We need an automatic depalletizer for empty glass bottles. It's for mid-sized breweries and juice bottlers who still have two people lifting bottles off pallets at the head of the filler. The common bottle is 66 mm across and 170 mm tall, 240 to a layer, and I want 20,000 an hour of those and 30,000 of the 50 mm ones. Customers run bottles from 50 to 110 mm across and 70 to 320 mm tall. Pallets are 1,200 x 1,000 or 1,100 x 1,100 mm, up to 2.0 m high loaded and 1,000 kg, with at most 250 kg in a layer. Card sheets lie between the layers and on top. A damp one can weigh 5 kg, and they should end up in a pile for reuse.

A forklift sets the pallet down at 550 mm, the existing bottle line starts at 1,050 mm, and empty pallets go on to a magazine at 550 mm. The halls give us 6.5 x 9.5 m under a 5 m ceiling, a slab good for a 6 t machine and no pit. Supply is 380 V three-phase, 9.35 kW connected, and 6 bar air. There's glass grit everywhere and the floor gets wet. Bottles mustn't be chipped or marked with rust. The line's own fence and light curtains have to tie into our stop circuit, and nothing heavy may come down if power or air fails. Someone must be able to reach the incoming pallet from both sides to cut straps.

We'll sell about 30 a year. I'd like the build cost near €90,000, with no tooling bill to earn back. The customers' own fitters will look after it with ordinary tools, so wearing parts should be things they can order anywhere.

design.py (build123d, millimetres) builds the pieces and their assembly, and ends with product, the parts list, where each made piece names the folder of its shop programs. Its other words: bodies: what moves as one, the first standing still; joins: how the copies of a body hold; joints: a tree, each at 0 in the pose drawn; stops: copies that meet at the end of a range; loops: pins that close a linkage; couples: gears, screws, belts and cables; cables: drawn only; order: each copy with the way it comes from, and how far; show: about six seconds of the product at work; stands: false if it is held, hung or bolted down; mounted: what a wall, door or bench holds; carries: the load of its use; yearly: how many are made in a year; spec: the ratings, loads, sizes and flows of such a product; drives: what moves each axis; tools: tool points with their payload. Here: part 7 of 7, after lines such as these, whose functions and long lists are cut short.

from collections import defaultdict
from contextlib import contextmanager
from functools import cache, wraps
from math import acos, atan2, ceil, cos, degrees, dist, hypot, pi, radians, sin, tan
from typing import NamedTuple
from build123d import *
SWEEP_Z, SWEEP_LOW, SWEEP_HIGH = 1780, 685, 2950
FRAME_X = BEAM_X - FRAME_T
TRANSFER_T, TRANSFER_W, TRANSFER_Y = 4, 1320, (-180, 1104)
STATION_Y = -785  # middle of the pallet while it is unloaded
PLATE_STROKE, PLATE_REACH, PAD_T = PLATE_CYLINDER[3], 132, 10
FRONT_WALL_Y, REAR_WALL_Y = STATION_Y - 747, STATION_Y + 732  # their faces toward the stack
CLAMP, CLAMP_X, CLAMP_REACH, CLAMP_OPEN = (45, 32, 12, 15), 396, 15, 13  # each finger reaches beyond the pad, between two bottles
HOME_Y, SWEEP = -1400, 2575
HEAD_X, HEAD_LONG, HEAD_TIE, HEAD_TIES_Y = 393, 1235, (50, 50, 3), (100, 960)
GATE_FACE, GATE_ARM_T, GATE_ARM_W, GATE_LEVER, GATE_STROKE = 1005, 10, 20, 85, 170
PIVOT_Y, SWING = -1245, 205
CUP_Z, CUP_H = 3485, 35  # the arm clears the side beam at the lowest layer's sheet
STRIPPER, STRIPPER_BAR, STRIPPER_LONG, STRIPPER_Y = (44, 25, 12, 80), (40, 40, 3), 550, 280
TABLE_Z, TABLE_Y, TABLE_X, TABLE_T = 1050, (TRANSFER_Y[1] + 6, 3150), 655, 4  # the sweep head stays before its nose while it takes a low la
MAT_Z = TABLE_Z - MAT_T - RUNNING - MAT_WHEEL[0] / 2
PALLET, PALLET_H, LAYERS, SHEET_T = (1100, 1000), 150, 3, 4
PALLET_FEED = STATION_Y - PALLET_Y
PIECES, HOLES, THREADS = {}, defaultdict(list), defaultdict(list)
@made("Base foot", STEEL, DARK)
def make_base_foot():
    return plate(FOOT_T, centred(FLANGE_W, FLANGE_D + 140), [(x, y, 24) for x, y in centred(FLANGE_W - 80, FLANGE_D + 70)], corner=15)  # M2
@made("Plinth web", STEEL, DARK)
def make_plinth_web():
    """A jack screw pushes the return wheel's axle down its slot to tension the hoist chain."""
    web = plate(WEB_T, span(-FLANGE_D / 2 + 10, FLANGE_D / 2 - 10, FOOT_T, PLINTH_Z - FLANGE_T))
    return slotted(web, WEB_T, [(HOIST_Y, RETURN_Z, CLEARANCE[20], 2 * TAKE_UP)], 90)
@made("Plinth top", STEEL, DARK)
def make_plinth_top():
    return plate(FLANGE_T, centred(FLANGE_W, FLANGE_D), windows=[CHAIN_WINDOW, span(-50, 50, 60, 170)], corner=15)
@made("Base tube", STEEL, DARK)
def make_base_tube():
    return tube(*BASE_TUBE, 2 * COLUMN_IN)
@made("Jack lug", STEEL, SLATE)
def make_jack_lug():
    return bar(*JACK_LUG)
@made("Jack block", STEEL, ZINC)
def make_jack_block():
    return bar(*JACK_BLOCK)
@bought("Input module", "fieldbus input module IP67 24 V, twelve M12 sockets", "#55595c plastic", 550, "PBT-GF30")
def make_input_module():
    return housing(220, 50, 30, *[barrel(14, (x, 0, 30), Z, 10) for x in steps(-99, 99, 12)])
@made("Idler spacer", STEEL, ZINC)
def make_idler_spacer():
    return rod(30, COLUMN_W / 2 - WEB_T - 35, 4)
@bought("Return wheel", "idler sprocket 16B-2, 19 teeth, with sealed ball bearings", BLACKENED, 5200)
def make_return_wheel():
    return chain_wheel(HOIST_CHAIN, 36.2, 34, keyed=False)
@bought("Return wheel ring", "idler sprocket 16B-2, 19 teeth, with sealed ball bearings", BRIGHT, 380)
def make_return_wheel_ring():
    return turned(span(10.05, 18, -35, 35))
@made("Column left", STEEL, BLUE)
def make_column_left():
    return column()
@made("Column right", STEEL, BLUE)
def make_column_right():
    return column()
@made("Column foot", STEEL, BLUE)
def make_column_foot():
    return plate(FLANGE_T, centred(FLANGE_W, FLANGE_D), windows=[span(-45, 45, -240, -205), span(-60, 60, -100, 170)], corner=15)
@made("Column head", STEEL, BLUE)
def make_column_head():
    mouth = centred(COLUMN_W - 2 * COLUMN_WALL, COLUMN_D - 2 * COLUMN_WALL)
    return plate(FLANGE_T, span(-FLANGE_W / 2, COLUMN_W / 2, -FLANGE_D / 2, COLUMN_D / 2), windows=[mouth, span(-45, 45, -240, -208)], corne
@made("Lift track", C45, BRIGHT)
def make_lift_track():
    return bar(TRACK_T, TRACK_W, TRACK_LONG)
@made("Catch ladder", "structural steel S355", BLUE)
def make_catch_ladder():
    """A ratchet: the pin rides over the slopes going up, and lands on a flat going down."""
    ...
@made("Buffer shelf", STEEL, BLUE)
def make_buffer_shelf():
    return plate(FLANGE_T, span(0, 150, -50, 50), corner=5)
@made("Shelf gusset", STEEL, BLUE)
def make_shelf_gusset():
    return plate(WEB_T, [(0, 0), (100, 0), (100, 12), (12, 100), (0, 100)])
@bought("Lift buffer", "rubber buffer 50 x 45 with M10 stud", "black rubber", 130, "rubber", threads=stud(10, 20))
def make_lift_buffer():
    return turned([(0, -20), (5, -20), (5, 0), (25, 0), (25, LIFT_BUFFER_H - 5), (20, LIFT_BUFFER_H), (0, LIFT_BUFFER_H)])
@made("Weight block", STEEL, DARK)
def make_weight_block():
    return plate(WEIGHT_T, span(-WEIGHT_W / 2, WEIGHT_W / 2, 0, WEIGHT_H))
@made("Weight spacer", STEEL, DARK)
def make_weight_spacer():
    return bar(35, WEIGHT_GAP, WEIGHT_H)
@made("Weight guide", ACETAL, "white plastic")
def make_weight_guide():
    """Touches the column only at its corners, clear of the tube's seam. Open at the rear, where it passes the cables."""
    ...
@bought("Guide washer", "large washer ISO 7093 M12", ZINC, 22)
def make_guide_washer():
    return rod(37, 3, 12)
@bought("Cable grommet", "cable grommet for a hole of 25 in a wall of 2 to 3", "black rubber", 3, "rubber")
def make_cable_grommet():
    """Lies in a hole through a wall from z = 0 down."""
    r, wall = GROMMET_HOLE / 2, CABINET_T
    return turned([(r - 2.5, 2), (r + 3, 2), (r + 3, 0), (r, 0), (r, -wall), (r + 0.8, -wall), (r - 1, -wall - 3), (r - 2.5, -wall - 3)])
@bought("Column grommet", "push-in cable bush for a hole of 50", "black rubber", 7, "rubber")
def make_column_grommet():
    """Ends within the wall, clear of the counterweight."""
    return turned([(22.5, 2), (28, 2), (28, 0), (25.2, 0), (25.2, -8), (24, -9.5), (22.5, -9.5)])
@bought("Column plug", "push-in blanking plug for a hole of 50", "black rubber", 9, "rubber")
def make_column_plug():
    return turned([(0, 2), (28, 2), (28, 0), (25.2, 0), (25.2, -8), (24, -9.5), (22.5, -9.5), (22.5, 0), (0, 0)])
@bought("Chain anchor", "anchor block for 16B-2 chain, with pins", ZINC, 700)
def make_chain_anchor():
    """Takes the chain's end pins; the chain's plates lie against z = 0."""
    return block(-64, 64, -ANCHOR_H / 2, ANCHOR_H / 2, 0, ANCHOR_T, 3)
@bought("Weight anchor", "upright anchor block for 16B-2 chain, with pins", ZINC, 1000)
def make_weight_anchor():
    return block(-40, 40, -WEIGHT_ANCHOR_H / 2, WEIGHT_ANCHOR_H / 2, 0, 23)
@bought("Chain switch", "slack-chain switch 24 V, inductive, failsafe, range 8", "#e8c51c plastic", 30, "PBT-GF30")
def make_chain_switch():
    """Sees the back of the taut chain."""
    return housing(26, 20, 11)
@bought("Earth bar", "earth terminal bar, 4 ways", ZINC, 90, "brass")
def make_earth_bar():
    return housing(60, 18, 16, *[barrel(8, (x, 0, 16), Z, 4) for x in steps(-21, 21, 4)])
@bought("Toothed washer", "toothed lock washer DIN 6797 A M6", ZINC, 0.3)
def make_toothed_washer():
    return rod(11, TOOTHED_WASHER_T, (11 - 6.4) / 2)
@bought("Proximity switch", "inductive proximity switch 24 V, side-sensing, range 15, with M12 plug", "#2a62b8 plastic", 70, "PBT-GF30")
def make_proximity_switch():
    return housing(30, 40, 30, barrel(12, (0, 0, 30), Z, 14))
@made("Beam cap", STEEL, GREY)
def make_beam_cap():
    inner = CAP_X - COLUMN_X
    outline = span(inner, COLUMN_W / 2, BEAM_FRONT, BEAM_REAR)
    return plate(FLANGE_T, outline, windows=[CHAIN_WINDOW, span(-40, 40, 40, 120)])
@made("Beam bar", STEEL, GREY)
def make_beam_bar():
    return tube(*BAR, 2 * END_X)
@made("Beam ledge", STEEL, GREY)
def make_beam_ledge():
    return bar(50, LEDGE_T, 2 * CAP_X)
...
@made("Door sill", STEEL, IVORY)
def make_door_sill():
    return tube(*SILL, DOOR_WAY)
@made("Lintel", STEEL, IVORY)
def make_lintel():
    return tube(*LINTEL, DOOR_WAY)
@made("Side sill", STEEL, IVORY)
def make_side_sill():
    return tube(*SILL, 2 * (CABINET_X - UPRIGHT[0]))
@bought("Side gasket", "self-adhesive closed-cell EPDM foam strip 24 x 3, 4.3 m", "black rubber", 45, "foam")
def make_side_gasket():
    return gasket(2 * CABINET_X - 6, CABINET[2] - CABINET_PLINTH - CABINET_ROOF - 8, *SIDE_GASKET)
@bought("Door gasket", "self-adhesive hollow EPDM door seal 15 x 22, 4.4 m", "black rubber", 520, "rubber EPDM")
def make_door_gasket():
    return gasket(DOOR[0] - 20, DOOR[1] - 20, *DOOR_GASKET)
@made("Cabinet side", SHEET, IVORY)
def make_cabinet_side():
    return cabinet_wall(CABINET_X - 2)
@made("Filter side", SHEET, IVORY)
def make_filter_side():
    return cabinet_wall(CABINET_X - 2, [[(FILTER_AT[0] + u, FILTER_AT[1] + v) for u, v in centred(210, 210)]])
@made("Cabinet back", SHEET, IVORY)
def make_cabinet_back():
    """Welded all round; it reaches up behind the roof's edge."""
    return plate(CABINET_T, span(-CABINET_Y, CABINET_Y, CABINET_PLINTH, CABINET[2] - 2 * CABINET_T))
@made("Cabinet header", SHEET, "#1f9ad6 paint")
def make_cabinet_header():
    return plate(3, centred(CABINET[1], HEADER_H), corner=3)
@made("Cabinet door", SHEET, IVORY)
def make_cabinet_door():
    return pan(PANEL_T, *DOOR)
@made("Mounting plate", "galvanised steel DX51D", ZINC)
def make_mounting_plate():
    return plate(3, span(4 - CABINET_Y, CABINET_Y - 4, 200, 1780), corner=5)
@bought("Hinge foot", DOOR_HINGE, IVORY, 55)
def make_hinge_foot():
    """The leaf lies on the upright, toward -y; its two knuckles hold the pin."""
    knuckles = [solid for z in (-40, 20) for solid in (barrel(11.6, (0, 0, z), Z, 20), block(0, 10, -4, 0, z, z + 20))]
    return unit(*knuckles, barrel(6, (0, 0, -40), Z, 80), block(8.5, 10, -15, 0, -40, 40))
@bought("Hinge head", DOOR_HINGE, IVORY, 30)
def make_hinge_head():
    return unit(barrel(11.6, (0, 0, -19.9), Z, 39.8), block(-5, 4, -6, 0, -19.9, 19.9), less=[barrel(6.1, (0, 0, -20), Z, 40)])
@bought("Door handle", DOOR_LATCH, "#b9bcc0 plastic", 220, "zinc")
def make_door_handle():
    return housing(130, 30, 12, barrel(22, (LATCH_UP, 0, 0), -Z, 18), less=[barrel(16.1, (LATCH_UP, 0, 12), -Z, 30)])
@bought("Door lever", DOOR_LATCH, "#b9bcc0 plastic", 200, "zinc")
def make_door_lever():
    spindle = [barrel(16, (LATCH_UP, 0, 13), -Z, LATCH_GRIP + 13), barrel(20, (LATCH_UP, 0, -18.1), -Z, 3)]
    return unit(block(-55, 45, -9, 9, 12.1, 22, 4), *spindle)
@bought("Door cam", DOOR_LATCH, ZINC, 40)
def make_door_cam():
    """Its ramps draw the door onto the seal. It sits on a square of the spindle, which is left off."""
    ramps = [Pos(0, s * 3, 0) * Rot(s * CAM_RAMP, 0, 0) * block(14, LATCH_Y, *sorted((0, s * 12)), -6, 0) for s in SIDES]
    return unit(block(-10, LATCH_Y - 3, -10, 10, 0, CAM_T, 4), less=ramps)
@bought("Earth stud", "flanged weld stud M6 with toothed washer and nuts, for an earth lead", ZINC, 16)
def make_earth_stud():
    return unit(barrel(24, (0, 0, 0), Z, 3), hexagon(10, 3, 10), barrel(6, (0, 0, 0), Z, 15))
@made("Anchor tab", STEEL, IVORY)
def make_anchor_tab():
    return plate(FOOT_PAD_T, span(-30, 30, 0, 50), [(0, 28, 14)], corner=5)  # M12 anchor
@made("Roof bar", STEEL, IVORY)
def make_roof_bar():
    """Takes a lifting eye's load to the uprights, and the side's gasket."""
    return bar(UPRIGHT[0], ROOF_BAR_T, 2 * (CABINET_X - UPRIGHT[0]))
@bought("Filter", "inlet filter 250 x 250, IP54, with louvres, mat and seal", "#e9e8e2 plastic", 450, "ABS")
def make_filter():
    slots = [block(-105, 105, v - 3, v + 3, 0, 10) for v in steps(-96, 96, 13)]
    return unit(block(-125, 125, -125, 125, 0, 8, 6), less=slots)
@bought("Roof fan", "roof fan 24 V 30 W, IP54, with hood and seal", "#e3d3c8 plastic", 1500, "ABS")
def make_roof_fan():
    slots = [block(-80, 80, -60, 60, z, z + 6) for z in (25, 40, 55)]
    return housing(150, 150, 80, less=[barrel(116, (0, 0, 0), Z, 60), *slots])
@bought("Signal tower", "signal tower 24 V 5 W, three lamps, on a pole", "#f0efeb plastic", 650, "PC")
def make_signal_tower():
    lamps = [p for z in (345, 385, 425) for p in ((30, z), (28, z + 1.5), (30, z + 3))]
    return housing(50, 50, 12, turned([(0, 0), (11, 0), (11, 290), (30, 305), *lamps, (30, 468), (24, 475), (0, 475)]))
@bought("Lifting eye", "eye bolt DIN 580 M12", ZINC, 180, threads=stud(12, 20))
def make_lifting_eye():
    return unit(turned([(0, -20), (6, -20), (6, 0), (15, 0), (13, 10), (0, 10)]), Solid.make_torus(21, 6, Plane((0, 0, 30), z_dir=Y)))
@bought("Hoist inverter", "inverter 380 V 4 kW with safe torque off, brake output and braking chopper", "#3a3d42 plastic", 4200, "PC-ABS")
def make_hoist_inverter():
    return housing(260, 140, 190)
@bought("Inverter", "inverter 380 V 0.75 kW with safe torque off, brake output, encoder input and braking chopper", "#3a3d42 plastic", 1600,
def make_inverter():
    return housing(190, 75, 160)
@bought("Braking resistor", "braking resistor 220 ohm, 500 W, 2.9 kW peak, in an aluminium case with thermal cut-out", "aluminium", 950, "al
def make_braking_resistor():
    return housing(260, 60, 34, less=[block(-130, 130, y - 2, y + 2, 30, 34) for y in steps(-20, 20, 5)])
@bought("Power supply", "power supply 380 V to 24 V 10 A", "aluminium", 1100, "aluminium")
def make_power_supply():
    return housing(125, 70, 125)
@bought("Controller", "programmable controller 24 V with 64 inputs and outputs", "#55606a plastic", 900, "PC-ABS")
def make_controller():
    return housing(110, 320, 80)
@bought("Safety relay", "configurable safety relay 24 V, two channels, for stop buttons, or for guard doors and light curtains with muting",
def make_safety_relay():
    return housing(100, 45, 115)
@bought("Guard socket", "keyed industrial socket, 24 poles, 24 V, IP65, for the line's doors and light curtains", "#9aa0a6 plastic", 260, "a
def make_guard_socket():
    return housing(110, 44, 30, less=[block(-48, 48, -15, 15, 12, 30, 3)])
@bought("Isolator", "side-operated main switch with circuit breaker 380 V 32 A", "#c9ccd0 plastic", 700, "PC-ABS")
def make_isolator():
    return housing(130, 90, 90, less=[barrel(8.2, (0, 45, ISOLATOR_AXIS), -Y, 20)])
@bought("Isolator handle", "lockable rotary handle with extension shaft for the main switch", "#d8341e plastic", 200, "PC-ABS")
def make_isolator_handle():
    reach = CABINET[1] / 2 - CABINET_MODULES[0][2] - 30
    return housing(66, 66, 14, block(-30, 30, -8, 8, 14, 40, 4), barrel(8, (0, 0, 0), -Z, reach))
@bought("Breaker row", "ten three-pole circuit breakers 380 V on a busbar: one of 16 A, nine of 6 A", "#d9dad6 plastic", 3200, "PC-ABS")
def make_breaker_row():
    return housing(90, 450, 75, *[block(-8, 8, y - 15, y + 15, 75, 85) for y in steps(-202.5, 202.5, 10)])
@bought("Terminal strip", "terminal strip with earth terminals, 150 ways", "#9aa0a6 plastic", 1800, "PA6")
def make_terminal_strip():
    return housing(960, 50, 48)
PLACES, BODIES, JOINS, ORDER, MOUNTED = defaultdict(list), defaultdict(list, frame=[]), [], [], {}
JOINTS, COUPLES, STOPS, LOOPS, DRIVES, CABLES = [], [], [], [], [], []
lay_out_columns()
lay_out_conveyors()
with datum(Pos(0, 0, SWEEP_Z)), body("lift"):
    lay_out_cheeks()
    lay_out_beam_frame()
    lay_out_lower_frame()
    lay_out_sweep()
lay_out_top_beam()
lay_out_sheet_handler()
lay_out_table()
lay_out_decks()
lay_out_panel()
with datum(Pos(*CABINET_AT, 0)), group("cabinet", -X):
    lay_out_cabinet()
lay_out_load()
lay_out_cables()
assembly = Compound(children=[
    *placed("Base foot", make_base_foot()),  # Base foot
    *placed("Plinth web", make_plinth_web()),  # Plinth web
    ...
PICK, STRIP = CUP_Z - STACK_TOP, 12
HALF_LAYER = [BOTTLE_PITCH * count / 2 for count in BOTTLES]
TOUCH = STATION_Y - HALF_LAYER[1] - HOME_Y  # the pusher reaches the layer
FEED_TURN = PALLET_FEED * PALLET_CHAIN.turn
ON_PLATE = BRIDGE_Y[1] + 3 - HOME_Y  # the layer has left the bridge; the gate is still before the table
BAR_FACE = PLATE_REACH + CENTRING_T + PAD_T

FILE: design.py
GRIP = {  # each bar and plate stalls on the bottles
    **dict.fromkeys(("left bar", "right bar"), FRAME_X - BAR_FACE - HALF_LAYER[0]),
    "front bar": STATION_Y - HALF_LAYER[1] - FRONT_WALL_Y - BAR_FACE,
    "rear bar": REAR_WALL_Y - BAR_FACE - STATION_Y - HALF_LAYER[1],
}
PLATES, PLATES_SHUT = ("left plate", "right plate"), HALF_LAYER[0] + PAD_T - HEAD_X - PLATE_REACH - PLATE_STROKE
CLAMPS, CLAMPS_SHUT = ("left sheet clamp", "right sheet clamp"), CLAMP_OPEN - SHEET_T - 1
SHOW = [
    ({"pallet": PALLET_FEED, "infeed head": FEED_TURN, "station head": FEED_TURN, "sweep": 1300, "gate piston": GATE_STROKE, "stripper": -STRIPPER[3]}, 1.1),
    ({"lift": 840 - SWEEP_Z, "sheet lift": -PICK}, 0.9),
    ({"sheet lift": 0, "top sheet.slide": PICK}, 0.8),
    ({"swing": SWING, "top sheet.turn": SWING, "lift": 1400 - SWEEP_Z}, 0.9),
    ({"sweep": 55}, 0.5),
    ({"lift": TABLE_Z - SWEEP_Z - SHEET_T}, 0.4),
    ({"sweep": TOUCH, **GRIP}, 0.3),
    ({"gate piston": 0, **dict.fromkeys(PLATES, PLATES_SHUT), **dict.fromkeys(CLAMPS, CLAMPS_SHUT)}, 0.3),
    ({"sweep": ON_PLATE, "top layer": ON_PLATE - TOUCH, "sheet lift": STRIP - PICK, "top sheet.slide": STRIP}, 0.8),
    (dict.fromkeys([*CLAMPS, *GRIP], 0), 0.2),
    ({"lift": TABLE_Z - SWEEP_Z}, 0.1),
    ({"sweep": SWEEP, "top layer": SWEEP - TOUCH}, 0.6),
    ({"gate piston": GATE_STROKE, **dict.fromkeys(PLATES, 0)}, 0.3),
    ({"top layer": SWEEP + 600, "table head": degrees((TOUCH + 600) / (TABLE_Z - MAT_Z)), "stripper": 0, "top sheet.slide": 0}, 0.6),
]

product = {
    "name": "Low-level gantry depalletizer for empty bottles",
    "yearly": 30,

    "pieces": {name: {**PIECES[name], **({"threads": PIECES[name].get("threads", []) + THREADS[name]} if THREADS[name] else {})} for name in PLACES},
    "bodies": dict(BODIES),
    "joins": JOINS,
    "joints": JOINTS,
    "couples": COUPLES,
    "stops": STOPS,
    "loops": LOOPS,
    "drives": DRIVES,
    "tools": [
        {"on": "Transfer plate-1", "at": [0, sum(TRANSFER_Y) / 2, SWEEP_Z], "payload_kg": 250},
        {"on": "Head plate-1", "at": [0, STATION_Y, CUP_Z], "payload_kg": 5},
    ],
    # Supply rails:
    #   380 V three-phase, 32 A: plant > main switch > one breaker each > nine inverters and the 24 V supply.
    #   24 V, 10 A: power supply > controller, the two safety relays, panel, tower, roof fan, valves, encoders and switches.
    #   Air, 6 bar: red hose > air unit on the carriage > valve islands and catch valve. A branch ahead of the air unit goes to the
    #   rail brakes' valve and to the regulator on the arm, so that the cups keep their sheet at a stop. The air stays in bought tubes and units.
    # Hoist (3 kW, 7 A, 14 A peak): 16 A breaker, 4 kW inverter, 4 x 2.5 mm2 with a brake pair. Sweep, sheet lift, swing, four conveyors
    #   and the table (2 A each, 4 A peak): 6 A breakers, 0.75 kW inverters, 4 x 1.5 mm2 with a brake pair.
    #   Hoist and sheet lift each lower into a braking resistor of their own.
    # Earth: the cabinet's bar > body, sides, doors, gantry, and through each motor's cable the frame that carries it.
    # Encoders: hoist, sheet lift and swing by cables of their own, sweep by the carriage's bus. Sensors on the frame: one lead each to the
    #   input module. Sensors, valves and ejectors on carriage, trolley and arm: to the bus node in the junction box there.
    #   The leads of the work cylinders' reed switches and the cabinet's control wires are left off
    # Five stop buttons: two channels to the safety relay, which takes the torque off every inverter, drops the brakes, and cuts the
    #   coils of the dump valve, the catch valve and the rail brakes' valve. The line's fence, doors and light curtains are not part of this
    #   unit; they plug into the guard socket, and the second safety relay, which mutes them for a pallet, opens the same circuit.
    # Fall catches: a slack chain, or hoist speed over 300 mm/s, opens that circuit; the hoist starts only when both pins report back.
    #   The rail brakes are open only while the sheet lift runs and its encoder follows.
    # The controller lets the sheet head down only with the trolley behind the stack and the carriage under the arm, and swings it only at full height.
    #   Below table height it keeps the trolley before the table's nose. The lowest sheet leaves with the empty pallet.
    #   It holds the pallet conveyors while the hoist runs.
    "cables": CABLES,
    "carries": [{"on": ["Transfer plate-1"], "newtons": 2450}, {"on": ["Deck plate left-1"], "newtons": 1500}, {"on": ["Long wear strip-1", "Long wear strip-2", "Long wear strip-3"], "newtons": 9800}],
    "spec": {"grams": 5460000, "volts": 380, "watts": 9350},
    "order": ORDER,
    "stands": False,
    "mounted": list(MOUNTED.values()),
    "show": [{"move": move, "seconds": seconds} for move, seconds in SHOW],
}
